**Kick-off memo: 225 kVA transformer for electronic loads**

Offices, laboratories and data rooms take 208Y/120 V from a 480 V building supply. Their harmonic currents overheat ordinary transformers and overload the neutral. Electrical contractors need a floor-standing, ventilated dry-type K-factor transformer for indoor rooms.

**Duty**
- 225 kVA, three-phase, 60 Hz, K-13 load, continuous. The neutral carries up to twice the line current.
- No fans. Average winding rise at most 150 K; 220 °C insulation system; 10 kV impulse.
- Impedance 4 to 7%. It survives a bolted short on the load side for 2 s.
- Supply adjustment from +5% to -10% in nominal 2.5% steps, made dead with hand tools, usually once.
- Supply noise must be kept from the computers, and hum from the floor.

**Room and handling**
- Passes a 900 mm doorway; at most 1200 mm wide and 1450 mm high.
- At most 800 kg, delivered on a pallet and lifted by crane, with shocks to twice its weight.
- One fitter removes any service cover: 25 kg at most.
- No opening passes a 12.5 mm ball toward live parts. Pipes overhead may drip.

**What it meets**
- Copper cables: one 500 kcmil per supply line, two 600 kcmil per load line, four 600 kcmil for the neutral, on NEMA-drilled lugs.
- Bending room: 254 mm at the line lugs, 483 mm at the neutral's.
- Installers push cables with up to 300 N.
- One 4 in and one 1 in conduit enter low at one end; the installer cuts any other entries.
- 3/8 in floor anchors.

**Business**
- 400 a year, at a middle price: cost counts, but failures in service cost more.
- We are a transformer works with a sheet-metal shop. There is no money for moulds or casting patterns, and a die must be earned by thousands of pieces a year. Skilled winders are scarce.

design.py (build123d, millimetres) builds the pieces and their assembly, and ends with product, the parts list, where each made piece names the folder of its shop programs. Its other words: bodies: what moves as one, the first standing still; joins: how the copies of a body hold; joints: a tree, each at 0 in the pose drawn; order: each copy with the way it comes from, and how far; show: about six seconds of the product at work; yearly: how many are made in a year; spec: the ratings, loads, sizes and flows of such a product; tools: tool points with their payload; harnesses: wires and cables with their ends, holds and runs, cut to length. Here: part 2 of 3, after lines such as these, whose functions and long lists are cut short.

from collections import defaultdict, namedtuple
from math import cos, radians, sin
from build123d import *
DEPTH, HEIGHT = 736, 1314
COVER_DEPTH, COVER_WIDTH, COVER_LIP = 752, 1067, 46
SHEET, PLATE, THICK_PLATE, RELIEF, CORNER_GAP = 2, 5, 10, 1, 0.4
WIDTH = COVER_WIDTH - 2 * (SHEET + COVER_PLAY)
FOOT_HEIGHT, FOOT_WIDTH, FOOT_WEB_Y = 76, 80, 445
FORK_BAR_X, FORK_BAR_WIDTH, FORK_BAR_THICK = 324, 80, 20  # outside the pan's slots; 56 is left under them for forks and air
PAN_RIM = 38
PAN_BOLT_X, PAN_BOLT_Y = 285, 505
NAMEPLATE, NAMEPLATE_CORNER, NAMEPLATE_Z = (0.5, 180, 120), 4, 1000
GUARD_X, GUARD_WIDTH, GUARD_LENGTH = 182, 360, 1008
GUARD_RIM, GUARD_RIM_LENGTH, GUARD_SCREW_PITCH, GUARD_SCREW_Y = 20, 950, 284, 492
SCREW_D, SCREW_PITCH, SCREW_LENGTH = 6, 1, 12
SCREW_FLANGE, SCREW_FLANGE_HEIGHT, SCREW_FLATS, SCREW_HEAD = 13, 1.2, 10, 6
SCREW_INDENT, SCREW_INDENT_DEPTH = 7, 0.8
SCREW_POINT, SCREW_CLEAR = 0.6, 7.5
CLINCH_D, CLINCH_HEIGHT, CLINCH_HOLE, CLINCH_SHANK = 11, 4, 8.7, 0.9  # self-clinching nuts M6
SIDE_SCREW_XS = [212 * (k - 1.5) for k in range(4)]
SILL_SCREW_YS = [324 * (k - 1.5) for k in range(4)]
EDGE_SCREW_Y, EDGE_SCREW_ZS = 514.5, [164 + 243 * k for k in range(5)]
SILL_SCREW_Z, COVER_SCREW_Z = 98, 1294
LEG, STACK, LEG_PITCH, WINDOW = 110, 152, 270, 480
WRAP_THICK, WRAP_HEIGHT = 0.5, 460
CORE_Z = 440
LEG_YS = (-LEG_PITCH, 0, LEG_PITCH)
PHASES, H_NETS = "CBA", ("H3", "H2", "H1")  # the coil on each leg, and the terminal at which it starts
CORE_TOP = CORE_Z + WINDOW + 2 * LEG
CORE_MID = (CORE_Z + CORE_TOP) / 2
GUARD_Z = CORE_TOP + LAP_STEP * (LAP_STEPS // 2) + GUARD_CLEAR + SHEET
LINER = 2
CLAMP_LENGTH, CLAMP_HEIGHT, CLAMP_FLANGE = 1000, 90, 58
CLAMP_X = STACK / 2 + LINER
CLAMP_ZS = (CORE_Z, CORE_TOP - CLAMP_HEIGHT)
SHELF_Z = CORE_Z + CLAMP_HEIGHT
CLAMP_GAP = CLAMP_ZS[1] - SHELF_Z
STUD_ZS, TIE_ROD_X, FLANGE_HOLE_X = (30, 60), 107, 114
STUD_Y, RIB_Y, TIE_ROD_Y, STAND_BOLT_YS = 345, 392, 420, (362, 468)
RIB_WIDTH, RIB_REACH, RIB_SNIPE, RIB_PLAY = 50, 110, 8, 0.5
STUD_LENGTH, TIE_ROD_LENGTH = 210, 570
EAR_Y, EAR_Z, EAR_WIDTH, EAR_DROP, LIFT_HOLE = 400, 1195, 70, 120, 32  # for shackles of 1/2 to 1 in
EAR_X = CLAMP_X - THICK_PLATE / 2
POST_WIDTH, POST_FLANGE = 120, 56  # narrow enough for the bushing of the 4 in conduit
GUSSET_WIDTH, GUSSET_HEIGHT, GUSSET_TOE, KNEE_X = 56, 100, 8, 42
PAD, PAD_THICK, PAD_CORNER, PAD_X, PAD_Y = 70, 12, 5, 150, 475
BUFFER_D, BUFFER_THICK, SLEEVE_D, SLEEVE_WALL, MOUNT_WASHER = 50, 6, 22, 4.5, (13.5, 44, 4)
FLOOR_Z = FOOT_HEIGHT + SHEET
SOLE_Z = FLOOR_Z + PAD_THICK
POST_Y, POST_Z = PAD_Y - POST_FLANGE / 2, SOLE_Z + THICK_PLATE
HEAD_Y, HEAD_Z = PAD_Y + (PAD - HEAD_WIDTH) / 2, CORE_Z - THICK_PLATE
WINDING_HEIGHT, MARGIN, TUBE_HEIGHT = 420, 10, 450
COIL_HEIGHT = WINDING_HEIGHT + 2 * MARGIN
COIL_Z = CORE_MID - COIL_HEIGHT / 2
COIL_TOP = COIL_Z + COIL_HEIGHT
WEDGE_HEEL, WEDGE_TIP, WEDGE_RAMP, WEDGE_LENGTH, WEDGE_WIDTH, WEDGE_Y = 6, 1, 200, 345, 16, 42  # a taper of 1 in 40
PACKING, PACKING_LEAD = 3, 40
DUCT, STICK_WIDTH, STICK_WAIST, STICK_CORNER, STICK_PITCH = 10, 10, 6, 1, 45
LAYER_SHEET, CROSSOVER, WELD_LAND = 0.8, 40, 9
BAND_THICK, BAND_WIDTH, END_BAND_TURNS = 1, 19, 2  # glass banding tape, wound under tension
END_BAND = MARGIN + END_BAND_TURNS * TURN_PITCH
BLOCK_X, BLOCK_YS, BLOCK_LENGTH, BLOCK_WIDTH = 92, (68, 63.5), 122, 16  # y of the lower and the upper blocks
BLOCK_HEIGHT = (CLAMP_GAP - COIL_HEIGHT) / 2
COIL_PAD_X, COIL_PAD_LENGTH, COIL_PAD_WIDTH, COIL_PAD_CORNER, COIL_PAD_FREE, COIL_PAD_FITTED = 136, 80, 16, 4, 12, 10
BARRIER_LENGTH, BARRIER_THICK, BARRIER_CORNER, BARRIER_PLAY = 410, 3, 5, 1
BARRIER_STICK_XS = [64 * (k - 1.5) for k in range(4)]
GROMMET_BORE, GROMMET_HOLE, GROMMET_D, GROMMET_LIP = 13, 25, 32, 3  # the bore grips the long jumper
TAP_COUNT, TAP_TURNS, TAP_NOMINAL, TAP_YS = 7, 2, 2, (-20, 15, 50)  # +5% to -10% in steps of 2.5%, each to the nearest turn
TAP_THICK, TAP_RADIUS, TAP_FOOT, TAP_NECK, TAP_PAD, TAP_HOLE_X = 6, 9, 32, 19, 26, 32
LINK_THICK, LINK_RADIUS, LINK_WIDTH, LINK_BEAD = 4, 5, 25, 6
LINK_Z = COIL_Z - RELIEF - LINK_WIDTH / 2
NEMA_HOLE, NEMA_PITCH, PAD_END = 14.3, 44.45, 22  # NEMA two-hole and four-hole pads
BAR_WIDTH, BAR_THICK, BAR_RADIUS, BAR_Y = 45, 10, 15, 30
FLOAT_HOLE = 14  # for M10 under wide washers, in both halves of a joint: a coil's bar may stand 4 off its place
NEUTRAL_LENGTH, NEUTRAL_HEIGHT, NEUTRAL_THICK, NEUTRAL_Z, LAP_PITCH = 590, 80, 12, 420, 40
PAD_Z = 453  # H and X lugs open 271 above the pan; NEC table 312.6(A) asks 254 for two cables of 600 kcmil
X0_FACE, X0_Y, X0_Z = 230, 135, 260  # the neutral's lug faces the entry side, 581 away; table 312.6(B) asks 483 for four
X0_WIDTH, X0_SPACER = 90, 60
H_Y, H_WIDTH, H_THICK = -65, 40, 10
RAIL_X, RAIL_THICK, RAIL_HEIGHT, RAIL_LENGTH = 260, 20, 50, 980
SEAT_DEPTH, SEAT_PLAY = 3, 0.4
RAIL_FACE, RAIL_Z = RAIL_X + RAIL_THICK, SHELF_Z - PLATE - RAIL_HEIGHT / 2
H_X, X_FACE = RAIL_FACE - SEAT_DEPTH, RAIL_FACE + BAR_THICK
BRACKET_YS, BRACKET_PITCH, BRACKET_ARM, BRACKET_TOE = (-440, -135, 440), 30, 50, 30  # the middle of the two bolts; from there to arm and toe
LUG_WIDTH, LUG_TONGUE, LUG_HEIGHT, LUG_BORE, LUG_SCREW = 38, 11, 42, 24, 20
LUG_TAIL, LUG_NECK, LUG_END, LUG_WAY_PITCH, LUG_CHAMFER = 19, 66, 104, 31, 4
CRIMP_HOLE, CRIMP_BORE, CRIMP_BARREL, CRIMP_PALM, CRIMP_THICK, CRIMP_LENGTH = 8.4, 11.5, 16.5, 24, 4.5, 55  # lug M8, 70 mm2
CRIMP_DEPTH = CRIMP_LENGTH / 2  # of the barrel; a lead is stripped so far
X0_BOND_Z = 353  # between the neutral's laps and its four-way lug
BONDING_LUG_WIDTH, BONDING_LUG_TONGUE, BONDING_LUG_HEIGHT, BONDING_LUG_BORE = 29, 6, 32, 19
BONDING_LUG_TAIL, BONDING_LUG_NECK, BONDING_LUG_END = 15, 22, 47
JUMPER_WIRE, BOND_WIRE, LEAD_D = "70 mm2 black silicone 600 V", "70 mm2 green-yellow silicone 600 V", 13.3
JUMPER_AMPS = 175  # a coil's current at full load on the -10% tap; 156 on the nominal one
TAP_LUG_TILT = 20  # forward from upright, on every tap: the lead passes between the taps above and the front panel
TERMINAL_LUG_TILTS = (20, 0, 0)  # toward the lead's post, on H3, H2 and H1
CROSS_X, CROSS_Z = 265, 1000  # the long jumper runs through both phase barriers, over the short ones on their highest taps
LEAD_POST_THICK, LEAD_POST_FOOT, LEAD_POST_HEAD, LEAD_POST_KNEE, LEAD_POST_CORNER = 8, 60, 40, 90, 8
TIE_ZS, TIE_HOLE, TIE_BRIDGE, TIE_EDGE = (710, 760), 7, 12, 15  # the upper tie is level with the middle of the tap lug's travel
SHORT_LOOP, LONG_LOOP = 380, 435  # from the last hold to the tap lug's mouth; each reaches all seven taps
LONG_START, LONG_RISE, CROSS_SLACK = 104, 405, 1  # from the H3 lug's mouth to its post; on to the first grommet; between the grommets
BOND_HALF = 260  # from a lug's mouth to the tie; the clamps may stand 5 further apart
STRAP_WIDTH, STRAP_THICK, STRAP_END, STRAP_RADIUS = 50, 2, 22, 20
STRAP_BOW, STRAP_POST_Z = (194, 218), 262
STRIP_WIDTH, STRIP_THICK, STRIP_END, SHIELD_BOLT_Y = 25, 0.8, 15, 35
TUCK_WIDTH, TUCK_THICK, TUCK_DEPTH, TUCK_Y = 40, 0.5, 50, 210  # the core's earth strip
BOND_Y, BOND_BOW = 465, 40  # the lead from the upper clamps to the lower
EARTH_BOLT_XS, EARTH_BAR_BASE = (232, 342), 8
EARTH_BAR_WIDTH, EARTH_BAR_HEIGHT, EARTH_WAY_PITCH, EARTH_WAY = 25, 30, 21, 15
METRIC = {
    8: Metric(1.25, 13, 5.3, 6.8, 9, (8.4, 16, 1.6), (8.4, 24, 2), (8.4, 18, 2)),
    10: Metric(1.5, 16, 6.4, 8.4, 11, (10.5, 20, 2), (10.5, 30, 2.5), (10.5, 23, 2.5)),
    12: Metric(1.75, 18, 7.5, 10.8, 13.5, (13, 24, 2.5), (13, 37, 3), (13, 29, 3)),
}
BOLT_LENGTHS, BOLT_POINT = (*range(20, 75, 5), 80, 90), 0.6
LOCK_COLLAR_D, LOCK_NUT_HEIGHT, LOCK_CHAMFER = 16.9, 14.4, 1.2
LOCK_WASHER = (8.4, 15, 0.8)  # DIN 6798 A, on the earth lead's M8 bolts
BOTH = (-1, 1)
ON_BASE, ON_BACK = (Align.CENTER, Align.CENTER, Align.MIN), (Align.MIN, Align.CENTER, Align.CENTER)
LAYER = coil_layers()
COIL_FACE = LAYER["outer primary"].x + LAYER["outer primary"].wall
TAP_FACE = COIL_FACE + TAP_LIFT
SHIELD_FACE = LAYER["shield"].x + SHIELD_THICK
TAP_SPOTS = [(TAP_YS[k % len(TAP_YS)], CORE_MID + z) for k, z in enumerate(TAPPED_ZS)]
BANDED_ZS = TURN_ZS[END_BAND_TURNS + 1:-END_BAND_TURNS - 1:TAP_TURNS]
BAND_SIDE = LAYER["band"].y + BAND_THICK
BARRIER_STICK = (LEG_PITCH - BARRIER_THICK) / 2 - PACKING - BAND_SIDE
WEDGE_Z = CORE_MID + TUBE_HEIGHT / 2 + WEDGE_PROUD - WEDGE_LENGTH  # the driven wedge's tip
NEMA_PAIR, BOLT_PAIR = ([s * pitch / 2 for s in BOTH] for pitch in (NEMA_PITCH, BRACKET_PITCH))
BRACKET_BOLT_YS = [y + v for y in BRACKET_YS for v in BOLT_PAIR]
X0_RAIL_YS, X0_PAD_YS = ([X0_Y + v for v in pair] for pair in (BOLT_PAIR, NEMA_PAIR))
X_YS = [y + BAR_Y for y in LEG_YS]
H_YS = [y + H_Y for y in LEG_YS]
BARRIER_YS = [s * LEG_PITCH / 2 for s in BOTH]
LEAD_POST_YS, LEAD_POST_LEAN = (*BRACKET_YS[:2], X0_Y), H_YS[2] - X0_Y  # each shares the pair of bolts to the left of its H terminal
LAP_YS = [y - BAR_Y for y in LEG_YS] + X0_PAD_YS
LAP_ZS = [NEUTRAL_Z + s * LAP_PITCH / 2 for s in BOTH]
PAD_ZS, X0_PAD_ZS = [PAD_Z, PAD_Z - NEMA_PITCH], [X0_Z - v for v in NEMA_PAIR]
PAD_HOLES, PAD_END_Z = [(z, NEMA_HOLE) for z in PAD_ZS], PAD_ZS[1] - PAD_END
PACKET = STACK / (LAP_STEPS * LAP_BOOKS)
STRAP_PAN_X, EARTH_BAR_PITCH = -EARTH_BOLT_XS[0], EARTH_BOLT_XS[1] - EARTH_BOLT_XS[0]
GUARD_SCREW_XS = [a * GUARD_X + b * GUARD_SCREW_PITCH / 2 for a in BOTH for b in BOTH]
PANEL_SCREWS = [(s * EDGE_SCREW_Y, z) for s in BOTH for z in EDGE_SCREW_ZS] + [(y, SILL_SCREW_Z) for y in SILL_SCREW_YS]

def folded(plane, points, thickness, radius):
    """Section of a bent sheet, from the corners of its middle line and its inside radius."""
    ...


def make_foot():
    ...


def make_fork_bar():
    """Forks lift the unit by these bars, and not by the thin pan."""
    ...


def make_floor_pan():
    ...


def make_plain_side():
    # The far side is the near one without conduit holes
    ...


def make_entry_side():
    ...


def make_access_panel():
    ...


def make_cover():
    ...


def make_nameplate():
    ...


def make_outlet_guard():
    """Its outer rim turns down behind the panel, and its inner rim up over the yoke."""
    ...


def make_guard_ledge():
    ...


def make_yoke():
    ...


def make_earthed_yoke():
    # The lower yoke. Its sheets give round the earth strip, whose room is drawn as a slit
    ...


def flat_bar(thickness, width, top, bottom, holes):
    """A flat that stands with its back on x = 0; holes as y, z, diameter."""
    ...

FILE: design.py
def make_h_terminal():
    holes = [(0, z - RAIL_Z, hole) for z, hole in [(RAIL_Z, METRIC[10].clear), (LINK_Z, METRIC[10].clear), *PAD_HOLES]]  # NEMA two-hole pad
    return flat_bar(H_THICK, H_WIDTH, LINK_Z + H_WIDTH / 2 - RAIL_Z, PAD_END_Z - RAIL_Z, holes)


def make_lower_rail():
    """It carries all seven field terminals, in the cool air under the coils."""
    holes = [(y, 0, METRIC[10].clear) for y in H_YS + X0_RAIL_YS + BRACKET_BOLT_YS] + [(y, 0, FLOAT_HOLE) for y in X_YS]
    with BuildPart() as part:
        add(flat_bar(RAIL_THICK, RAIL_LENGTH, RAIL_HEIGHT / 2, -RAIL_HEIGHT / 2, holes))
        with Locations([(RAIL_THICK - SEAT_DEPTH, y) for y in H_YS]):  # seats keep the H terminals from turning on their bolts
            Box(SEAT_DEPTH, H_WIDTH + SEAT_PLAY, RAIL_HEIGHT, align=ON_BACK, mode=Mode.SUBTRACT)
    return part.part


def make_lead_post():
    """It stands on the rail and leans in over the H terminal, behind the jumper; each tie passes a pair of holes. z = 0 is the rail's middle."""
    foot, head, lead_y = LEAD_POST_FOOT / 2, LEAD_POST_HEAD / 2, LEAD_POST_LEAN
    bottom, neck, top = -RAIL_HEIGHT / 2, TIE_ZS[0] - TIE_EDGE - RAIL_Z, TIE_ZS[1] + TIE_EDGE - RAIL_Z
    left, right = ([(s * foot, bottom), (s * foot, LEAD_POST_KNEE), (lead_y + s * head, neck), (lead_y + s * head, top)] for s in BOTH)
    with BuildPart() as part:
        with BuildSketch(Plane.YZ) as board:
            Polygon(*right, *reversed(left), align=None)
            fillet(board.vertices(), LEAD_POST_CORNER)
            with Locations([(y, 0) for y in BOLT_PAIR]):
                Circle(METRIC[10].clear / 2, mode=Mode.SUBTRACT)
            with Locations([(lead_y, z - RAIL_Z) for z in TIE_ZS]), GridLocations(TIE_BRIDGE + TIE_HOLE, 0, 2, 1):
                Circle(TIE_HOLE / 2, mode=Mode.SUBTRACT)
        extrude(amount=LEAD_POST_THICK)
    return part.part


def make_rail_bracket():
    """An arm on edge, welded into the lower front clamp; the sniped corners clear the clamp's bend either way up."""
    mid = PLATE / 2
    points = [(CLAMP_X + PLATE - RAIL_X, mid - BRACKET_ARM), (-mid, mid - BRACKET_ARM), (-mid, BRACKET_TOE)]
    with BuildPart() as part:
        extrude(folded(Plane.XY, points, PLATE, PLATE), amount=RAIL_HEIGHT / 2, both=True)
        chamfer(part.edges().filter_by(Axis.Y).group_by(Axis.X)[0], RIB_SNIPE)
        with BuildSketch(Plane.YZ):
            with Locations([(y, 0) for y in BOLT_PAIR]):
                Circle(METRIC[10].clear / 2)
        extrude(amount=-PLATE, mode=Mode.SUBTRACT)
    return part.part


def make_earth_strap():
    """From the post's rear flange over the mount to the pan; its bow lets the stand move on the rubber. z = 0 is the pan."""
    mid, bow_x, bow_z, hole_z = STRAP_THICK / 2, -STRAP_BOW[0], STRAP_BOW[1] - FLOOR_Z, STRAP_POST_Z - FLOOR_Z
    post_x = -POST_WIDTH / 2 - mid
    points = [(STRAP_PAN_X - STRAP_END, mid), (bow_x, mid), (bow_x, bow_z), (post_x, bow_z), (post_x, hole_z + STRAP_END)]
    with BuildPart() as part:
        extrude(folded(Plane.XZ, points, STRAP_THICK, STRAP_RADIUS), amount=STRAP_WIDTH / 2, both=True)
        with Locations((STRAP_PAN_X, 0)):
            Hole(METRIC[8].clear / 2)
        with Locations(Plane.YZ), Locations((0, hole_z)):
            Hole(METRIC[8].clear / 2)
    return part.part


def make_shield_lead():
    """Brazed down the back of the foil. Its foot runs along the top of the lower clamp, so that the strip is out of the spanner's way."""
    mid, hole_x, height = STRIP_THICK / 2, SHIELD_FACE - FLANGE_HOLE_X, COIL_TOP - MARGIN - SHELF_Z
    with BuildPart() as part:
        section = folded(Plane.XZ, [(-mid, height), (-mid, mid), (hole_x + STRIP_WIDTH / 2, mid)], STRIP_THICK, STRIP_THICK)
        extrude(section, amount=STRIP_WIDTH / 2, both=True)
        with Locations((hole_x, 0)):
            Box(STRIP_WIDTH, SHIELD_BOLT_Y + STRIP_END, STRIP_THICK, align=(Align.CENTER, Align.MIN, Align.MIN))
        with Locations((hole_x, SHIELD_BOLT_Y)):
            Hole(METRIC[8].clear / 2)
    return part.part


def make_core_earth_strip():
    """Tucked between the sheets as the lower yoke is stacked, near the studs, which squeeze it with them. z = 0 is the yoke's underside."""
    mid = TUCK_THICK / 2
    x = STACK / 2 - PACKET + mid
    with BuildPart() as part:
        section = folded(Plane.XZ.offset(-TUCK_Y), [(x, TUCK_DEPTH), (x, -mid), (FLANGE_HOLE_X + STRIP_END, -mid)], TUCK_THICK, TUCK_THICK)
        extrude(section, amount=TUCK_WIDTH / 2, both=True)
        with Locations((FLANGE_HOLE_X, TUCK_Y)):
            Hole(METRIC[8].clear / 2)
    return part.part


# ---------------------------------------------------------------- Bought parts


def make_panel_screw():
    with BuildPart() as part:
        Cylinder(SCREW_D / 2, SCREW_LENGTH, align=(Align.CENTER, Align.CENTER, Align.MAX))
        chamfer(part.edges().sort_by(Axis.Z)[0], SCREW_POINT)
        Cylinder(SCREW_FLANGE / 2, SCREW_FLANGE_HEIGHT, align=ON_BASE)
        with BuildSketch():
            RegularPolygon(SCREW_FLATS / 2, 6, major_radius=False)
        extrude(amount=SCREW_HEAD)
        with Locations((0, 0, SCREW_HEAD)):
            Hole(SCREW_INDENT / 2, SCREW_INDENT_DEPTH)
    return part.part


def make_clinch_nut():
    with BuildPart() as part:
        Cylinder(CLINCH_D / 2, CLINCH_HEIGHT, align=ON_BASE)
        Cylinder(CLINCH_HOLE / 2, CLINCH_SHANK, align=(Align.CENTER, Align.CENTER, Align.MAX))
        Hole(SCREW_D / 2)
    return part.part


def hexagon(flats, height):
    corner = flats / 2 / cos(radians(30))
    with BuildPart() as part:
        Cylinder(corner + 0.1, height, align=ON_BASE)
        chamfer(part.edges().filter_by(GeomType.CIRCLE), corner - flats / 2)
        with BuildSketch():
            RegularPolygon(corner, 6)
        extrude(amount=height, mode=Mode.INTERSECT)
    return part.part


def make_rod(size, length):
    with BuildPart() as part:
        Cylinder(size / 2, length, align=(Align.CENTER, Align.CENTER, Align.MAX))
        chamfer(part.edges().sort_by(Axis.Z)[0], BOLT_POINT)
    return part.part


def make_bolt(size, length):
    with BuildPart() as part:
        add(hexagon(METRIC[size].flats, METRIC[size].head))
        add(make_rod(size, length))
    return part.part


def make_nut(size):
    with BuildPart() as part:
        add(hexagon(METRIC[size].flats, METRIC[size].nut))
        Hole(size / 2)
    return part.part


def make_lock_nut():
    with BuildPart() as part:
        add(hexagon(METRIC[12].flats, METRIC[12].nut))
        Cylinder(LOCK_COLLAR_D / 2, LOCK_NUT_HEIGHT, align=ON_BASE)
        chamfer(part.edges().sort_by(Axis.Z)[-1], LOCK_CHAMFER)
        Hole(12 / 2)
    return part.part


def make_washer(bore, outside, thickness):
    with BuildPart() as part:
        Cylinder(outside / 2, thickness, align=ON_BASE)
        Hole(bore / 2)
    return part.part


def wire_screw(d):
    """The end of a connector's socket set screw."""
    with BuildPart() as part:
        with BuildSketch():
            Circle(d / 2)
            RegularPolygon(d / 4, 6, major_radius=False, mode=Mode.SUBTRACT)
        extrude(amount=d / 4)
    return part.part


def make_cable_lug(ways, bolt_columns):
    with BuildPart() as part:
        with BuildSketch(Plane.XZ):
            Polygon((-LUG_TAIL, 0), (LUG_END, 0), (LUG_END, LUG_HEIGHT), (LUG_NECK, LUG_HEIGHT), (LUG_NECK, LUG_TONGUE),
                    (-LUG_TAIL, LUG_TONGUE), align=None)
        extrude(amount=(LUG_WIDTH + (ways - 1) * LUG_WAY_PITCH) / 2, both=True)
        chamfer(part.edges().filter_by(Axis.X).group_by(Axis.Z)[-1], LUG_CHAMFER)
        with Locations((NEMA_PITCH / 2, 0)), GridLocations(NEMA_PITCH, NEMA_PITCH, 2, bolt_columns):  # NEMA two-hole or four-hole tongue
            Hole(NEMA_HOLE / 2)
        with BuildSketch(Plane.YZ.offset(LUG_NECK)):
            with Locations((0, (LUG_TONGUE + LUG_BORE) / 2)), GridLocations(LUG_WAY_PITCH, 0, ways, 1):
                Circle(LUG_BORE / 2)
        extrude(amount=LUG_END - LUG_NECK, mode=Mode.SUBTRACT)
        with Locations(((LUG_NECK + LUG_END) / 2, 0, LUG_HEIGHT)), GridLocations(0, LUG_WAY_PITCH, 1, ways):
            add(wire_screw(LUG_SCREW))
    return part.part


def make_bonding_lug():
    tail, neck, end, tongue, height = BONDING_LUG_TAIL, BONDING_LUG_NECK, BONDING_LUG_END, BONDING_LUG_TONGUE, BONDING_LUG_HEIGHT
    with BuildPart() as part:
        with BuildSketch(Plane.XZ):
            Polygon((-tail, 0), (end, 0), (end, height), (neck, height), (neck, tongue), (-tail, tongue), align=None)
        extrude(amount=BONDING_LUG_WIDTH / 2, both=True)
        chamfer(part.edges().filter_by(Axis.X).group_by(Axis.Z)[-1], LUG_CHAMFER)
        Hole(METRIC[10].clear / 2)
        with BuildSketch(Plane.YZ.offset(neck)), Locations((0, height / 2)):
            Circle(BONDING_LUG_BORE / 2)
        extrude(amount=end - neck, mode=Mode.SUBTRACT)
        with Locations(((neck + end) / 2, 0, height)):
            add(wire_screw(BONDING_LUG_BORE))
    return part.part


def make_crimp_lug():
    neck, throat, axis = CRIMP_PALM / 2 + 1, CRIMP_PALM, (0, CRIMP_BARREL / 2)
    with BuildPart() as part:
        with BuildSketch(Plane.YZ.offset(neck)):
            Rectangle(CRIMP_PALM, CRIMP_THICK, align=(Align.CENTER, Align.MIN))
        with BuildSketch(Plane.YZ.offset(throat)), Locations(axis):
            Rectangle(CRIMP_BORE, CRIMP_BORE)
        loft()
        with BuildSketch():
            Circle(CRIMP_PALM / 2)
            Rectangle(neck, CRIMP_PALM, align=(Align.MIN, Align.CENTER))
            Circle(CRIMP_HOLE / 2, mode=Mode.SUBTRACT)
        extrude(amount=CRIMP_THICK)
        with BuildSketch(Plane.YZ.offset(CRIMP_LENGTH)), Locations(axis):
            Circle(CRIMP_BARREL / 2)
        extrude(amount=throat - CRIMP_LENGTH)
        with Locations(Plane.YZ.offset(CRIMP_LENGTH)), Locations(axis):
            Hole(CRIMP_BORE / 2, CRIMP_DEPTH)
    return part.part


def make_grommet():
    with BuildPart() as part:
        Cylinder(GROMMET_HOLE / 2, BARRIER_THICK)
        with Locations([(0, 0, s * (BARRIER_THICK + GROMMET_LIP) / 2) for s in BOTH]):
            Cylinder(GROMMET_D / 2, GROMMET_LIP)
        Hole(GROMMET_BORE / 2)
    return part.part


def make_earth_bar():
    with BuildPart() as part:
        Box(EARTH_BAR_WIDTH, EARTH_BAR_PITCH + EARTH_BAR_WIDTH, EARTH_BAR_BASE, align=ON_BASE)
        Box(EARTH_BAR_WIDTH, 4 * EARTH_WAY_PITCH, EARTH_BAR_HEIGHT, align=ON_BASE)
        with GridLocations(0, EARTH_BAR_PITCH, 1, 2):
            Hole(METRIC[8].clear / 2)
        with BuildSketch(Plane.YZ):
            with Locations((0, EARTH_BAR_HEIGHT / 2)), GridLocations(EARTH_WAY_PITCH, 0, 4, 1):
                Circle(EARTH_WAY / 2)
        extrude(amount=EARTH_BAR_WIDTH, both=True, mode=Mode.SUBTRACT)
        with Locations((0, 0, EARTH_BAR_HEIGHT)), GridLocations(0, EARTH_WAY_PITCH, 1, 4):
            add(wire_screw(EARTH_WAY))
    return part.part


# ---------------------------------------------------------------- Places, joins and order of assembly

FRONT, REAR, UP, DOWN = Vector(1, 0, 0), Vector(-1, 0, 0), Vector(0, 0, 1), Vector(0, 0, -1)
NEAR, FAR = Vector(0, -1, 0), Vector(0, 1, 0)
HALF_TURN, OVER = Rot(0, 0, 180), Rot(180, 0, 0)
REACH, ROD_END = 250, 24
places, joins = defaultdict(list), []


def copies(piece, spots):
    """Sets copies of a piece in their places and gives their names."""
    first = len(places[piece]) + 1
    places[piece] += spots
    return [f"{piece}-{first + k}" for k in range(len(spots))]


def put(names, way, travel, aside=()):
    """A step of assembly; aside lists further moves for what is reached round a corner."""
    if aside:
        return {"put": names, "path": [way * travel, *aside]}
    return {"put": names, "from": way, "travel": travel}


def wound(names):
    # Layer sheets, collars and sticks go in with the conductor, turn by turn; the order has them after it
    return {"put": names, "in_place": "wound"}


def join(names, other, how):
    joins.extend([name, other, how] for name in names)


def seats(points, way, lift=0):
    """Places with z along way, so far beyond the points."""
    return [Plane(Vector(point) + way * lift, z_dir=way).location for point in points]


def clinched(sheet, points, way, lift, opening):
    """Nuts pressed into a coated sheet from the side toward way; they are brought in from its opening."""
    nuts = copies("Clinch nut", seats(points, way, lift))
    join(nuts, sheet, "press")  # the sheet flows into the nut's knurl and undercut, which are left undrawn
    return put(nuts, way, 10, [opening * 100])


def bolted(size, points, way, grip, live=False, sprung=False, toothed=False, aside=()):
    """Bolts with their heads toward way. A live joint has wide washers and a conical washer, a sprung one a conical washer under its nut.

    A toothed one has serrated lock washers: the head's bites into a lug, the nut's through the paint.
    Live M8, M10 and M12 take 10, 25 and 45 N m: 15 to 20 MPa under the washer, which soft aluminium bears.
    """
    sizes = METRIC[size]
    washer, thick = (f"Wide washer M{size}", sizes.wide[2]) if live else (f"Washer M{size}", sizes.washer[2])
    if toothed:
        washer, thick = f"Lock washer M{size}", LOCK_WASHER[2]
    flat, conical, nut = (washer, thick), (f"Conical washer M{size}", sizes.conical[2]), (f"Nut M{size}", sizes.nut)
    stack = [flat, conical, nut] if live else [conical if sprung else flat, nut]
    length = min(n for n in BOLT_LENGTHS if n >= thick + grip + sum(height for _, height in stack) + 1.5 * sizes.pitch)
    head_way = (way, length + 2, aside) if aside and way not in (FRONT, DOWN) else (way, 2 * length)  # front and underside are open
    steps = [put(copies(washer, seats(points, way)), *head_way), put(copies(f"Bolt M{size}x{length}", seats(points, way, thick)), *head_way)]
    depth = grip
    for name, height in stack:
        steps.append(put(copies(name, seats(points, -way, depth)), -way, length - thick - depth + 2, aside))
        depth += height
    return steps


def nutted(points, way, lift, washer, aside=()):
    """A washer (name, thickness) and a nut on the ends of M12 rods; the varnish locks the nuts."""
    name, thick = washer
    return [put(copies(name, seats(points, way, lift)), way, ROD_END, aside),
            put(copies("Nut M12", seats(points, way, lift + thick)), way, ROD_END - thick, aside)]


def stud_steps(z):
    """The yoke studs are drawn to 2.5 kN (6 N m); the upper ones are left finger-tight until the tie rods' nuts are home."""
    middles = [(0, s * STUD_Y, z + v) for s in BOTH for v in STUD_ZS]
    steps = [put(copies("Yoke stud", seats(middles, FRONT, STUD_LENGTH / 2)), FRONT, STUD_LENGTH + 50)]
    for way in (FRONT, REAR):
        steps += nutted(middles, way, CLAMP_X + PLATE, ("Conical washer M12", METRIC[12].conical[2]))
    return steps


ROD_WASHER = ("Wide washer M12", METRIC[12].wide[2])


def rod_middles(side):
    return [(side.X * TIE_ROD_X, s * TIE_ROD_Y, CORE_MID) for s in BOTH]


def tie_rod_steps(side):
    """Nuts on both faces of each flange (40 N m) make the clamps one rigid frame, which carries the lift past the core's joints.

    The inner nuts are set to the coils' measured height; the upper clamp is drawn down onto them, and so squeezes the coil pads.
    """
    steps = []
    for middle in rod_middles(side):
        rod = copies("Tie rod", seats([middle], UP, TIE_ROD_LENGTH / 2))
        inner = [{"put": rod}]
        for end in (UP, DOWN):
            inner += [put(copies("Nut M12", seats([middle], -end, ROD_WASHER[1] - CLAMP_GAP / 2)), end, 2 * ROD_END),
                      put(copies(ROD_WASHER[0], seats([middle], -end, -CLAMP_GAP / 2)), end, 2 * ROD_END)]
        steps += [{"group": f"{rod[0]} with nuts", "steps": inner}, put([f"@{rod[0]} with nuts"], UP, CLAMP_GAP + LEG)]
    return steps + nutted(rod_middles(side), DOWN, CLAMP_GAP / 2 + PLATE, ROD_WASHER, [side * CLAMP_FLANGE, DOWN * REACH])


STICK_YS = (-STICK_PITCH, 0, STICK_PITCH)
BESIDE_BAR_YS = ((BAR_WIDTH + STICK_WIDTH) / 2 + WELD_LAND - BAR_Y, STICK_PITCH)


def coil_ends(y):
    return [Pos(0, y, CORE_MID + s * (COIL_HEIGHT - MARGIN) / 2) for s in BOTH]


def stick_step(y, layer, front, *walls):
    """Sticks in the duct under a layer; at the front a bar may take one's place."""
    x = LAYER[layer].x - DUCT / 2
    sticks = copies("Duct stick", [Pos(x, y + v, CORE_MID) for v in front] + [Pos(-x, y + v, CORE_MID) for v in STICK_YS])
    for wall in walls:
        join(sticks, wall, "glue")
    return put(sticks, UP, TUBE_HEIGHT)


def secondary_steps(y, tube, barrier):
    # The bars are TIG-welded to the foil's free ends on the winder; the order sets them on the wound foil, and the tube after them
    middle = Pos(0, y, CORE_MID)
    winding, under, shield = (copies(piece, [middle])[0] for piece in ("Secondary winding", "Inner barrier", "Shield"))
    collars = [copies(f"{section} secondary collar", coil_ends(y)) for section in ("Inner", "Middle", "Outer")]
    start = copies("Start bar", [Pos(0, y - BAR_Y, COIL_Z)])
    finish = copies("Finish bar", [Pos(0, y + BAR_Y, COIL_Z)])
    sheets = [copies(piece, [middle]) for piece in ("Secondary layer sheet", "Middle layer sheet")]
    seam = copies("Seam strip", [middle * Pos(SHIELD_FACE, 0)])
    lead = copies("Shield lead", [Pos(-SHIELD_FACE, y, SHELF_Z)])
    join(start + finish, winding, "weld")
    join(sum(collars + sheets, [tube, under]), winding, "glue")
    join(lead, shield, "solder")  # silver-brazed by torch, since soft solder would not bear the coil's heat
    join([under, barrier] + seam, shield, "glue")
    return [
        {"put": [winding]}, put(start, DOWN, TUBE_HEIGHT), put(finish, FRONT, REACH), *map(wound, [[tube], *sheets, *collars]),
        stick_step(y, "inner secondary", BESIDE_BAR_YS, tube, winding),
        stick_step(y, "middle secondary", STICK_YS, winding),
        stick_step(y, "outer secondary", STICK_YS, winding),
        stick_step(y, "inner barrier", [-v for v in BESIDE_BAR_YS], winding),
        wound([under]),
        {"group": f"{shield} with lead", "steps": [{"put": [shield]}, put(lead, REAR, REACH), put(seam, UP, TUBE_HEIGHT)]},
        wound([f"@{shield} with lead"]),
        wound([barrier]),
    ]

def primary_steps(y, barrier):
    """Wound tight over the shield's barrier; link and taps are TIG-welded to the bared strip before their turns are laid on.

    The bands go on before the winder lets go of the strip. Toward a neighbouring coil, sticks are stuck on them.
    """
    winding, sheet = (copies(piece, [Pos(0, y, CORE_MID)]) for piece in ("Primary winding", "Primary layer sheet"))
    inner, outer = (copies(f"{section} primary collar", coil_ends(y)) for section in ("Inner", "Outer"))
    link = copies("Start link", [Pos(0, y, LINK_Z)])
    taps = copies("Tap", [Pos(TAP_FACE, y + v, z) for v, z in TAP_SPOTS])
    board = copies("Tap board", [Pos(COIL_FACE + BAND_THICK, y, COIL_Z + MARGIN)])
    bands = copies("Coil band", [Pos(0, y, COIL_TOP - END_BAND / 2)]) + copies("Turn band", [Pos(0, y, CORE_MID + z) for z in BANDED_ZS])
    finish = copies("Finish band", [Pos(0, y, COIL_Z)])
    flanks = [y + s * (BAND_SIDE + BARRIER_STICK / 2) for s in BOTH if y + s * LEG_PITCH in LEG_YS]
    sticks = copies("Barrier stick", [Pos(x, flank, CORE_MID) for flank in flanks for x in BARRIER_STICK_XS])
    join(link + taps, winding[0], "weld")
    join([barrier] + inner + outer + sheet + board + bands + finish, winding[0], "glue")
    for band, collar in zip(finish + bands, outer):
        join([collar] + sticks, band, "glue")
    return [
        {"group": f"{winding[0]} with taps", "steps": [{"put": winding}, put(link, DOWN, REACH), put(taps, FRONT, REACH)]},
        put([f"@{winding[0]} with taps"], UP, CLAMP_GAP),  # the order has its welds made aside, and then lowers it whole
        *map(wound, (sheet, inner, outer, bands)),
        put(board, UP, TUBE_HEIGHT),
        wound(finish),
        stick_step(y, "outer primary", STICK_YS, winding[0]),
        put(sticks, UP, TUBE_HEIGHT),
    ]


def coil_steps(phase, y, wrap):
    """A coil is wound in one on its tube and lowered over four wedges, stuck on the leg; four more are driven down against these.

    The packing under the wedges is picked for the measured stack and tube, and shared between front and rear to bring the finish bar to a gauge.
    """
    tube, barrier = (copies(piece, [Pos(0, y, CORE_MID)])[0] for piece in ("Coil tube", "Outer barrier"))
    faces, leg_x = [Pos(0, y + s * WEDGE_Y) * turn for turn in (Rot(), HALF_TURN) for s in BOTH], STACK / 2 + WRAP_THICK
    packing = copies("Packing strip", [face * Pos(leg_x, 0, COIL_Z) for face in faces])
    laid = copies("Coil wedge", [face * Pos(leg_x + PACKING, 0, WEDGE_Z + WEDGE_RAMP) * OVER for face in faces])
    driven = copies("Coil wedge", [face * Pos(LAYER["tube"].x, 0, WEDGE_Z) * HALF_TURN for face in faces])
    join(packing, wrap, "glue")
    join(driven, tube, "glue")
    for strip, wedge, other in zip(packing, laid, driven):
        join([strip, other], wedge, "glue")
    return [
        put(packing, UP, WINDOW + LEG), put(laid, UP, CLAMP_GAP + LEG),
        {"group": f"coil {phase}", "steps": secondary_steps(y, tube, barrier) + primary_steps(y, barrier)},
        put([f"@coil {phase}"], UP, HEIGHT), put(driven, UP, WINDOW + LEG),
    ]


def channel_steps(level, way):
    """Ribs, the upper clamps' lifting ears and the lower front clamp's rail brackets are MIG-welded on with 4 mm fillets."""
    middle = (Rot() if way == FRONT else HALF_TURN) * Pos(CLAMP_X, 0, CLAMP_ZS[level] + CLAMP_HEIGHT / 2) * (OVER if level else Rot())
    clamp = copies("Core clamp", [middle * Pos(0, 0, -CLAMP_HEIGHT / 2)])
    welded = [(copies("Clamp rib", [middle * Pos(PLATE, s * RIB_Y) for s in BOTH]), way)]
    if level:
        welded.append((copies("Lifting ear", [Pos(way.X * EAR_X, s * EAR_Y, EAR_Z) for s in BOTH]), -way))
    elif way == FRONT:
        welded.append((copies("Rail bracket", [Pos(RAIL_X, y, RAIL_Z) * (OVER if y > 0 else Rot()) for y in BRACKET_YS]), way))
    for pieces, _ in welded:
        join(pieces, clamp[0], "weld")
    return [{"put": clamp}, *[put(pieces, side, REACH) for pieces, side in welded]]


def clamp_steps(yoke, yoke_place, level):
    """Liners, channels and studs on the lower (0) or upper (1) yoke."""
    liners = copies("Clamp liner", [yoke_place * Pos(s * (STACK + LINER) / 2, 0) for s in BOTH])
    join(liners, yoke, "glue")
    steps = [put(liners, UP, LEG + 10)]
    for side, way in (("front", FRONT), ("rear", REAR)):
        name = f"{('lower', 'upper')[level]} {side} clamp"
        steps += [{"group": name, "steps": channel_steps(level, way)}, put(["@" + name], UP, HEIGHT)]
    return steps + stud_steps(CLAMP_ZS[level])


def block_step(level):
    """Blocks between the coils' collars and the lower (0) or upper (1) clamps."""
    flange, blocks = (Pos(0, 0, COIL_Z - BLOCK_HEIGHT), Pos(0, 0, COIL_TOP + BLOCK_HEIGHT) * OVER)[level], []
    for number, side in enumerate((Rot(), HALF_TURN), 2 * level + 1):
        for k, y in enumerate(LEG_YS):
            pair = copies(("Coil block", "Upper coil block")[level], [Pos(0, y + s * BLOCK_YS[level]) * side * flange for s in BOTH])
            if not level:
                join(pair, f"Core clamp-{number}", "glue")
            for collar in ("Outer secondary collar", "Inner primary collar"):
                join(pair, f"{collar}-{2 * k + level + 1}", "glue")
            blocks += pair
    return put(blocks, UP, 60)


def pad_step():
    """A pad is pushed into the pocket of each upper block."""
    pads = copies("Coil pad", [block * Pos(COIL_PAD_X, 0, COIL_PAD_FITTED) * OVER for block in places["Upper coil block"]])
    for number, pad in enumerate(pads, 1):
        join([pad], f"Upper coil block-{number}", "press")
    return put(pads, UP, LEG + 10)


def stand_steps(name, turn):
    """Sole, post, head and gussets are MIG-welded with 4 mm fillets; two gussets brace the sole, and two the head against sway."""
    sole = copies("Stand sole", [turn * Pos(0, PAD_Y, SOLE_Z)])
    post = copies("Stand post", [turn * Pos(0, POST_Y, POST_Z)])
    head = copies("Stand head", [turn * Pos(0, HEAD_Y, HEAD_Z)])
    gussets = copies("Stand gusset", [turn * Pos(0, PAD_Y, POST_Z) * side * Pos(POST_WIDTH / 2, 0) for side in (Rot(), HALF_TURN)])
    knees = copies("Stand gusset", [turn * Plane((s * KNEE_X, POST_Y, HEAD_Z), DOWN, NEAR).location for s in BOTH])
    join(post + gussets, sole[0], "weld")
    join(post + knees, head[0], "weld")
    join(gussets + knees, post[0], "weld")
    steps = [{"put": sole}, put(post, UP, 20), put(gussets, UP, CORE_Z), put(head, UP, 20), put(knees, DOWN, 20, [-turn.y_axis.direction * REACH])]
    return [{"group": name, "steps": steps}, put(["@" + name], DOWN, CLAMP_HEIGHT)]


def bearer_steps():
    """A bar under each leg hangs the core's weight on the lower clamps."""
    under = CORE_Z - LINER - THICK_PLATE
    bearers = copies("Yoke bearer", [Pos(0, y, under) for y in LEG_YS])
    liners = copies("Bearer liner", [Pos(0, y, CORE_Z - LINER) for y in LEG_YS])
    steps = [put(liners, DOWN, 20), put(bearers, DOWN, 20)]
    for way in (FRONT, REAR):
        steps += bolted(10, [(way.X * FLANGE_HOLE_X, y, under) for y in LEG_YS], DOWN, THICK_PLATE + LINER + PLATE, aside=[way * REACH])
    return steps


def barrier_steps():
    """Each board goes down loose between two coils' sticks. Packing is then pushed in to fit, so that nothing slides on the turns."""
    steps, strips = [], []
    for y in BARRIER_YS:
        board = copies("Phase barrier", [Pos(0, y, CORE_MID)])
        packing = copies("Packing strip", [Pos(x, y + s * BARRIER_THICK / 2, COIL_Z) * Rot(0, 0, s * 90) for s in BOTH for x in BARRIER_STICK_XS])
        join(packing, board[0], "glue")
        strips += packing
        steps += [put(board, UP, CLAMP_GAP + LEG), put(packing, UP, WINDOW + LEG)]
    for number, strip in enumerate(strips, 1):
        join([strip], f"Barrier stick-{number}", "glue")
    return steps


def core_steps():
    """Stands, core, coils and clamps."""
    # The yokes are laced into the legs strip by strip, and the order moves each as one stack
    lower, upper = Pos(0, 0, CORE_Z), Pos(0, 0, CORE_TOP) * HALF_TURN * OVER
    yokes = copies("Earthed yoke", [lower]) + copies("Yoke", [upper])
    near, far = copies("Outer leg", [turn * Pos(0, LEG_PITCH, CORE_MID) for turn in (HALF_TURN, Rot())])
    legs = [near, *copies("Centre leg", [Pos(0, 0, CORE_MID)]), far]
    wraps = copies("Leg wrap", [Pos(0, y, CORE_MID) for y in LEG_YS])
    for leg, wrap in zip(legs, wraps):
        join(yokes + [wrap], leg, "glue")
    steps = [
        {"put": yokes[:1]}, put(copies("Core earth strip", [lower]), DOWN, TUCK_DEPTH + 10), put(legs, UP, LEG + 20),
        *clamp_steps(yokes[0], lower, 0), wound(wraps), *bearer_steps(),
        *bolted(8, [(FLANGE_HOLE_X, TUCK_Y, CORE_Z - TUCK_THICK)], DOWN, TUCK_THICK + PLATE, sprung=True, aside=[FRONT * REACH]),
        *stand_steps("near stand", HALF_TURN), *stand_steps("far stand", Rot()),
    ]
    for way in (FRONT, REAR):
        points = [(way.X * FLANGE_HOLE_X, s * y, HEAD_Z) for s in BOTH for y in STAND_BOLT_YS]
        steps += bolted(12, points, DOWN, THICK_PLATE + PLATE, aside=[way * CLAMP_FLANGE, DOWN * REACH])
    steps.append(block_step(0))
    for phase, y, wrap in zip(PHASES, LEG_YS, wraps):
        steps += coil_steps(phase, y, wrap)
    steps += [*barrier_steps(), put(yokes[1:], UP, LEG + 20), block_step(1), pad_step()]
    steps += tie_rod_steps(FRONT) + tie_rod_steps(REAR) + clamp_steps(yokes[1], upper, 1)
    for side in (FRONT, REAR):
        steps += nutted(rod_middles(side), UP, CLAMP_GAP / 2 + PLATE, ROD_WASHER, [side * REACH])
    shield_leads = [(-FLANGE_HOLE_X, y + SHIELD_BOLT_Y, SHELF_Z + STRIP_THICK) for y in LEG_YS]
    return steps + bolted(8, shield_leads, UP, STRIP_THICK + PLATE, sprung=True, aside=[REAR * REACH])


# Lugs: x along the barrel, z away from the face that they lie on
TAP_Y, TAP_Z = TAP_SPOTS[TAP_NOMINAL]
TAP_LUGS = [Plane((TAP_FACE + TAP_HOLE_X, y + TAP_Y + TAP_THICK / 2, TAP_Z), UP.rotate(Axis.Y, TAP_LUG_TILT), FAR) for y in LEG_YS]
JUMPER_LUGS = [Plane((H_X + H_THICK, y, LINK_Z), UP.rotate(Axis.X, tilt), FRONT) for y, tilt in zip(H_YS, TERMINAL_LUG_TILTS)]
BOND_LUGS = [Plane((-CLAMP_X, BOND_Y, z + CLAMP_HEIGHT / 2), way, FRONT) for z, way in zip(CLAMP_ZS, (UP, DOWN))]
X0_BOND = Plane((X0_FACE, X0_PAD_YS[0], X0_BOND_Z), FAR, FRONT)  # it opens toward the earth bar


def lug_steps(piece, points, way, bolt_ys, bolt_zs, pad):
    """Lugs for the installer's cables, open toward way, with all their screws to the front."""
    steps, x = [put(copies(piece, [Plane(point, way, FRONT).location for point in points]), FRONT, 100)], points[0][0] + LUG_TONGUE
    for z in bolt_zs:
        steps += bolted(12, [(x, y, z) for y in bolt_ys], FRONT, pad + LUG_TONGUE, live=True, aside=[DOWN * REACH])
    return steps


def terminal_steps():
    """Neutral, rail, posts, terminals and lugs. Contact faces are tinned; the soft start bars are dressed to their laps before they are bolted."""
    posts, post_face = copies("Lead post", [Pos(RAIL_FACE, y, RAIL_Z) for y in LEAD_POST_YS]), RAIL_FACE + LEAD_POST_THICK
    steps = [
        put(copies("Neutral bar", [Pos(X0_FACE - BAR_THICK - NEUTRAL_THICK, -BAR_Y, NEUTRAL_Z)]), DOWN, REACH),
        put(copies("X0 terminal", [Pos(X0_FACE - BAR_THICK, X0_Y, RAIL_Z)]), FRONT, 100),
    ]
    for z in reversed(LAP_ZS):
        steps += bolted(10, [(X0_FACE, y, z) for y in LAP_YS], FRONT, BAR_THICK + NEUTRAL_THICK, live=True, aside=[DOWN * REACH])
    return steps + [
        put(copies("Lower rail", [Pos(RAIL_X, 0, RAIL_Z)]), DOWN, REACH),
        *bolted(10, [(RAIL_FACE, y, RAIL_Z) for y in BRACKET_BOLT_YS[-2:]], FRONT, RAIL_THICK + PLATE, aside=[DOWN * REACH]),
        put(posts[:2], FRONT, 100),
        *bolted(10, [(post_face, y, RAIL_Z) for y in BRACKET_BOLT_YS[:-2]], FRONT, post_face - RAIL_X + PLATE, aside=[DOWN * REACH]),
        *bolted(10, [(X_FACE, y, RAIL_Z) for y in X_YS], FRONT, RAIL_THICK + BAR_THICK, live=True, aside=[DOWN * REACH]),
        put(copies("X0 spacer", [Pos(X0_FACE, X0_Y, RAIL_Z)]), UP, RAIL_HEIGHT + 10, [FRONT * REACH]),
        put(posts[2:], FRONT, 100),
        *bolted(10, [(post_face, y, RAIL_Z) for y in X0_RAIL_YS], FRONT, post_face - X0_FACE + BAR_THICK, aside=[REAR * 20, DOWN * REACH]),
        put(copies("H terminal", [Pos(H_X, y, RAIL_Z) for y in H_YS]), FRONT, 30),
        *bolted(10, [(H_X + H_THICK, y, RAIL_Z) for y in H_YS], FRONT, H_X + H_THICK - RAIL_X, aside=[NEAR * 10, DOWN * REACH]),
        *lug_steps("Cable lug", [(H_X + H_THICK, y, PAD_Z) for y in H_YS], DOWN, H_YS, PAD_ZS, H_THICK),
        *lug_steps("Two-way lug", [(X_FACE, y, PAD_Z) for y in X_YS], DOWN, X_YS, PAD_ZS, BAR_THICK),
        *lug_steps("Four-way lug", [(X0_FACE, X0_PAD_YS[1], X0_Z)], NEAR, X0_PAD_YS, X0_PAD_ZS, BAR_THICK),
        put(copies("Bonding lug", [X0_BOND.location]), FRONT, 150),
        *bolted(10, [X0_BOND.offset(BONDING_LUG_TONGUE).origin], FRONT, BONDING_LUG_TONGUE + BAR_THICK, live=True,
                aside=[NEAR * X0_WIDTH, DOWN * REACH]),
    ]


MOUNTS = [(a * PAD_X, b * PAD_Y, 0) for a in BOTH for b in BOTH]


def foot_steps():
    """The fork bars are MIG-welded between the feet, flush with their tops."""
    near, far = copies("Foot", [turn * Pos(0, -FOOT_WEB_Y) for turn in (Rot(), HALF_TURN)])
    bars = copies("Fork bar", [Pos(s * FORK_BAR_X, 0, FOOT_HEIGHT - FORK_BAR_THICK) for s in BOTH])
    for foot in (near, far):
        join(bars, foot, "weld")
    steps = [{"put": [near]}, put(bars, FAR, 100), put([far], FAR, 100)]
    return [{"group": "feet with fork bars", "steps": steps}, put(["@feet with fork bars"], DOWN, 20)]


def base_steps():
    pan = copies("Floor pan", [Pos(0, 0, FOOT_HEIGHT)])
    return [
        {"put": pan},
        *[clinched(pan[0], [(v, 0, SILL_SCREW_Z) for v in SIDE_SCREW_XS], way, 2 * SHEET - WIDTH / 2, UP) for way in (NEAR, FAR)],
        *[clinched(pan[0], [(0, v, SILL_SCREW_Z) for v in SILL_SCREW_YS], way, SHEET - DEPTH / 2, UP) for way in (FRONT, REAR)],
        *foot_steps(),
        *bolted(10, [(a * PAN_BOLT_X, b * PAN_BOLT_Y, FLOOR_Z) for a in BOTH for b in BOTH], UP, SHEET + PLATE, sprung=True),
        put(copies("Earth bar", [Pos(sum(EARTH_BOLT_XS) / 2, PAD_Y, FLOOR_Z) * Rot(0, 0, 90)]), UP, PAN_RIM),
        *bolted(8, [(x, PAD_Y, FLOOR_Z + EARTH_BAR_BASE) for x in EARTH_BOLT_XS], UP, EARTH_BAR_BASE + SHEET + PLATE, sprung=True),
        put(copies("Isolation pad", seats(MOUNTS, UP, FLOOR_Z)), UP, PAN_RIM),
    ]


def mount_steps():
    """The stands are bolted down between rubber, and a strap earths them across it."""
    top, under = POST_Z + BUFFER_THICK, FOOT_HEIGHT - PLATE
    return [
        put(copies("Isolation bush", seats(MOUNTS, UP, SOLE_Z)), UP, 20),
        put(copies("Mount sleeve", seats(MOUNTS, UP, FLOOR_Z)), UP, 40),
        put(copies("Isolation washer", seats(MOUNTS, UP, POST_Z)), UP, 20),
        put(copies("Mount washer", seats(MOUNTS, UP, top)), UP, 20),
        put(copies("Bolt M12x60", seats(MOUNTS, UP, top + MOUNT_WASHER[2])), UP, 65),
        put(copies("Washer M12", seats(MOUNTS, DOWN, -under)), DOWN, 22),
        put(copies("Lock nut M12", seats(MOUNTS, DOWN, METRIC[12].washer[2] - under)), DOWN, 22),
        put(copies("Earth strap", [Pos(0, PAD_Y, FLOOR_Z)]), UP, PAN_RIM + 10, [REAR * DEPTH]),
        *bolted(8, [(STRAP_PAN_X, PAD_Y, FLOOR_Z + STRAP_THICK)], UP, STRAP_THICK + SHEET + PLATE, sprung=True),
        *bolted(8, [(-POST_WIDTH / 2 - STRAP_THICK, PAD_Y, STRAP_POST_Z)], REAR, STRAP_THICK + PLATE, sprung=True, aside=[FAR * REACH]),
    ]


terminal_lugs, tap_lugs, bond_lugs = (copies("Crimp lug", [lug.location for lug in lugs]) for lugs in (JUMPER_LUGS, TAP_LUGS, BOND_LUGS))
grommets = copies("Grommet", seats([(CROSS_X, y, CROSS_Z) for y in BARRIER_YS], FAR))


def lead_steps():
    """The leads come with both lugs crimped on, and are fitted after the bake, so that they stay supple; the sides are still off.

    The long jumper's grommets are threaded on before its second lug. It is dropped into the barriers' noses, and they are pushed home along it.
    """
    return [
        put(terminal_lugs, FRONT, 15), put(tap_lugs, FAR, 15), put(grommets, FAR, 20),
        *bolted(8, [lug.offset(CRIMP_THICK).origin for lug in JUMPER_LUGS], FRONT, CRIMP_THICK + H_THICK + LINK_THICK, live=True,
                aside=[UP * REACH]),
        *bolted(8, [lug.offset(-TAP_THICK).origin for lug in TAP_LUGS], NEAR, TAP_THICK + CRIMP_THICK, live=True, aside=[FRONT * REACH]),
        put(bond_lugs, FRONT, 15),  # on spots that are masked from powder and varnish
        *bolted(8, [lug.offset(CRIMP_THICK).origin for lug in BOND_LUGS], FRONT, CRIMP_THICK + PLATE, toothed=True),
    ]


bodies, joints, screws_out = {"frame": []}, [], {}
SCREW_OUT, PANEL_PULL, COVER_LIFT = 14 * 360, 700, 400


def side_steps(piece, turn, way):
    side = copies(piece, [turn * Pos(0, -WIDTH / 2, FOOT_HEIGHT)])
    ledge = copies("Guard ledge", [turn * Pos(0, SHEET - WIDTH / 2, GUARD_Z - SHEET)])
    screws = copies("Panel screw", seats([(x, 0, SILL_SCREW_Z) for x in SIDE_SCREW_XS], way, WIDTH / 2))
    join(ledge, side[0], "weld")  # spot welds, 100 apart
    name, steps = piece.lower(), [
        {"put": side}, put(ledge, -way, 40),
        clinched(ledge[0], [(x, way.Y * GUARD_SCREW_Y, GUARD_Z) for x in GUARD_SCREW_XS], DOWN, 2 * SHEET, -way),
        clinched(side[0], [(x, 0, COVER_SCREW_Z) for x in SIDE_SCREW_XS], -way, SHEET - WIDTH / 2, UP),
        *[clinched(side[0], [(0, way.Y * EDGE_SCREW_Y, z) for z in EDGE_SCREW_ZS], v, SHEET - DEPTH / 2, -way) for v in (FRONT, REAR)],
    ]
    return [{"group": name, "steps": steps}, put(["@" + name], way, 100), put(screws, way, SCREW_LENGTH + 4)]


def guard_steps():
    guards = copies("Outlet guard", [turn * Pos(GUARD_X, 0, GUARD_Z) for turn in (HALF_TURN, Rot())])
    screws = copies("Panel screw", seats([(x, s * GUARD_SCREW_Y, GUARD_Z) for x in GUARD_SCREW_XS for s in BOTH], UP))
    return [put(guards, UP, REACH), put(screws, UP, REACH)]


def lid_steps(name, pieces, at, way, travel, rows):
    """A panel that comes off for service once its screws are out; rows: the screws' places and their way out."""
    bodies[name], screws_out[name] = pieces, {}
    steps = [put(pieces[:1], way, 100)]
    for spots, out in rows:
        screws = copies("Panel screw", spots)
        steps.append(put(screws, out, SCREW_LENGTH + 4))
        for screw, spot in zip(screws, spots):
            label = f"{name} screw {len(screws_out[name]) + 1}"
            bodies[label], screws_out[name][label] = [screw], SCREW_OUT
            joints.append({"name": label, "type": "screw", "on": "frame", "moves": label, "at": spot.position, "axis": out,
                           "pitch": SCREW_PITCH, "range": [0, SCREW_OUT], "comes_out": True})
    # It has no guide: it is lifted away by hand
    joints.append({"name": name, "type": "slide", "on": "frame", "moves": name, "at": at, "axis": way, "range": [0, travel],
                   "comes_out": True, "after": screws_out[name], "holds_by": "hand"})
    return steps


def enclosure_steps():
    front, rear = copies("Access panel", [turn * Pos(DEPTH / 2, 0, FOOT_HEIGHT) for turn in (Rot(), HALF_TURN)])
    plate = copies("Nameplate", [Pos(DEPTH / 2 + SHEET, 0, NAMEPLATE_Z)])
    join(plate, front, "glue")  # self-adhesive
    steps = side_steps("Entry side", Rot(), NEAR) + side_steps("Plain side", HALF_TURN, FAR) + guard_steps()
    for name, pieces, way in (("rear panel", [rear], REAR), ("front panel", [front, *plate], FRONT)):
        spots = seats([(0, y, z) for y, z in PANEL_SCREWS], way, DEPTH / 2 + SHEET)
        steps += lid_steps(name, pieces, way * DEPTH / 2 + UP * HEIGHT / 2, way, PANEL_PULL, [(spots, way)])
    rows = [(seats([(x, 0, COVER_SCREW_Z) for x in SIDE_SCREW_XS], way, COVER_WIDTH / 2), way) for way in (NEAR, FAR)]
    steps += lid_steps("cover", copies("Cover", [Pos(0, 0, HEIGHT)]), UP * HEIGHT, UP, COVER_LIFT, rows)
    return steps + [put(plate, FRONT, 10)]


order = [
    *base_steps(),
    {"group": "core and coils", "steps": core_steps() + terminal_steps()},
    put(["@core and coils"], UP, 100),
    *mount_steps(),
    *lead_steps(),
    *enclosure_steps(),
]


def barrel(lug, depth=0):
    """A point on the axis of a lug's barrel, so far in from its mouth."""
    return lug.from_local_coords((CRIMP_LENGTH - depth, 0, CRIMP_BARREL / 2))


def crimped(name, lug, on):
    """A lead's end. Its strands reach the floor of the barrel, and its length counts from there."""
    return {"on": on, "drawn": name, "by": "ring M8", "at": barrel(lug, CRIMP_DEPTH), "out": lug.x_dir, "row": lug.z_dir}


def tap_jumper(coil):
    """It rises from the terminal of the phase before, is tied twice to a post, and loops over to its coil's tap.

    The post keeps it off the front panel, and the pull of a tap change off the terminal's lug. Coil A's crosses from H3 through the grommets.
    The two lugs are crimped a quarter turn apart, so that it lies without twist.
    """
    # Taps are changed dead, by bolting a jumper's lug to any of the seven
    terminal = (coil + 1) % len(LEG_YS)
    net, lug = H_NETS[terminal], JUMPER_LUGS[terminal]
    x, y = RAIL_FACE + LEAD_POST_THICK + LEAD_D / 2, LEAD_POST_YS[terminal] + LEAD_POST_LEAN
    holds = {f"tie{k}": {"tie": f"Lead post-{terminal + 1}", "at": (x, y, z), "along": UP} for k, z in enumerate(TIE_ZS, 1)}
    if terminal > coil:
        start, onward = TIE_ZS[0] - barrel(lug).Z, [SHORT_LOOP + CRIMP_DEPTH]
    else:
        for k, (name, barrier_y) in enumerate(zip(grommets, BARRIER_YS), 1):
            holds[f"grommet{k}"] = {"by": name, "at": (CROSS_X, barrier_y, CROSS_Z), "along": FAR, "after": name}
        start, onward = LONG_START, [LONG_RISE, "grommet1", LEG_PITCH + CROSS_SLACK, "grommet2", LONG_LOOP + CRIMP_DEPTH]
    return {
        "name": f"Tap jumper {PHASES[coil]}", "after": tap_lugs[coil],
        "ends": {net: crimped(terminal_lugs[terminal], lug, f"H terminal-{terminal + 1}"),
                 "tap": crimped(tap_lugs[coil], TAP_LUGS[coil], f"Tap-{coil * TAP_COUNT + TAP_NOMINAL + 1}")},
        "holds": holds,
        "runs": [[net, CRIMP_DEPTH + start, "tie1", TIE_ZS[1] - TIE_ZS[0], "tie2", *onward, "tap"]],
        "wires": [[net, f"{net}.1", "tap.1", JUMPER_WIRE, JUMPER_AMPS]],
    }


def bonding_lead():
    """From the lower rear clamp to the upper. It is tied to the rod beside it, on the side away from the coil."""
    # Two turns of glass tape cover the rod's thread under it, and are left undrawn
    half = CRIMP_DEPTH + BOND_HALF
    return {
        "name": "Clamp bond", "after": bond_lugs[0],
        "ends": {"lower": crimped(bond_lugs[0], BOND_LUGS[0], "Core clamp-2"), "upper": crimped(bond_lugs[1], BOND_LUGS[1], "Core clamp-4")},
        "holds": {"tie": {"tie": "Tie rod-4", "at": (-TIE_ROD_X, TIE_ROD_Y + (12 + LEAD_D) / 2, CORE_MID), "along": UP}},
        "runs": [["lower", half, "tie", half, "upper"]],
        "wires": [["PE", "lower.1", "upper.1", BOND_WIRE]],
    }


def placed(name, piece):
    return [place * piece for place in places[name]]


if __name__ == "__main__":
    assembly = Compound(children=[
        *placed("Foot", make_foot()),  # Foot
        *placed("Fork bar", make_fork_bar()),  # Fork bar
        *placed("Floor pan", make_floor_pan()),  # Floor pan
        *placed("Entry side", make_entry_side()),  # Entry side
        *placed("Plain side", make_plain_side()),  # Plain side
        *placed("Access panel", make_access_panel()),  # Access panel
        *placed("Cover", make_cover()),  # Cover
        *placed("Nameplate", make_nameplate()),  # Nameplate
        *placed("Outlet guard", make_outlet_guard()),  # Outlet guard
        *placed("Guard ledge", make_guard_ledge()),  # Guard ledge
        *placed("Yoke", make_yoke()),  # Yoke
        *placed("Earthed yoke", make_earthed_yoke()),  # Earthed yoke
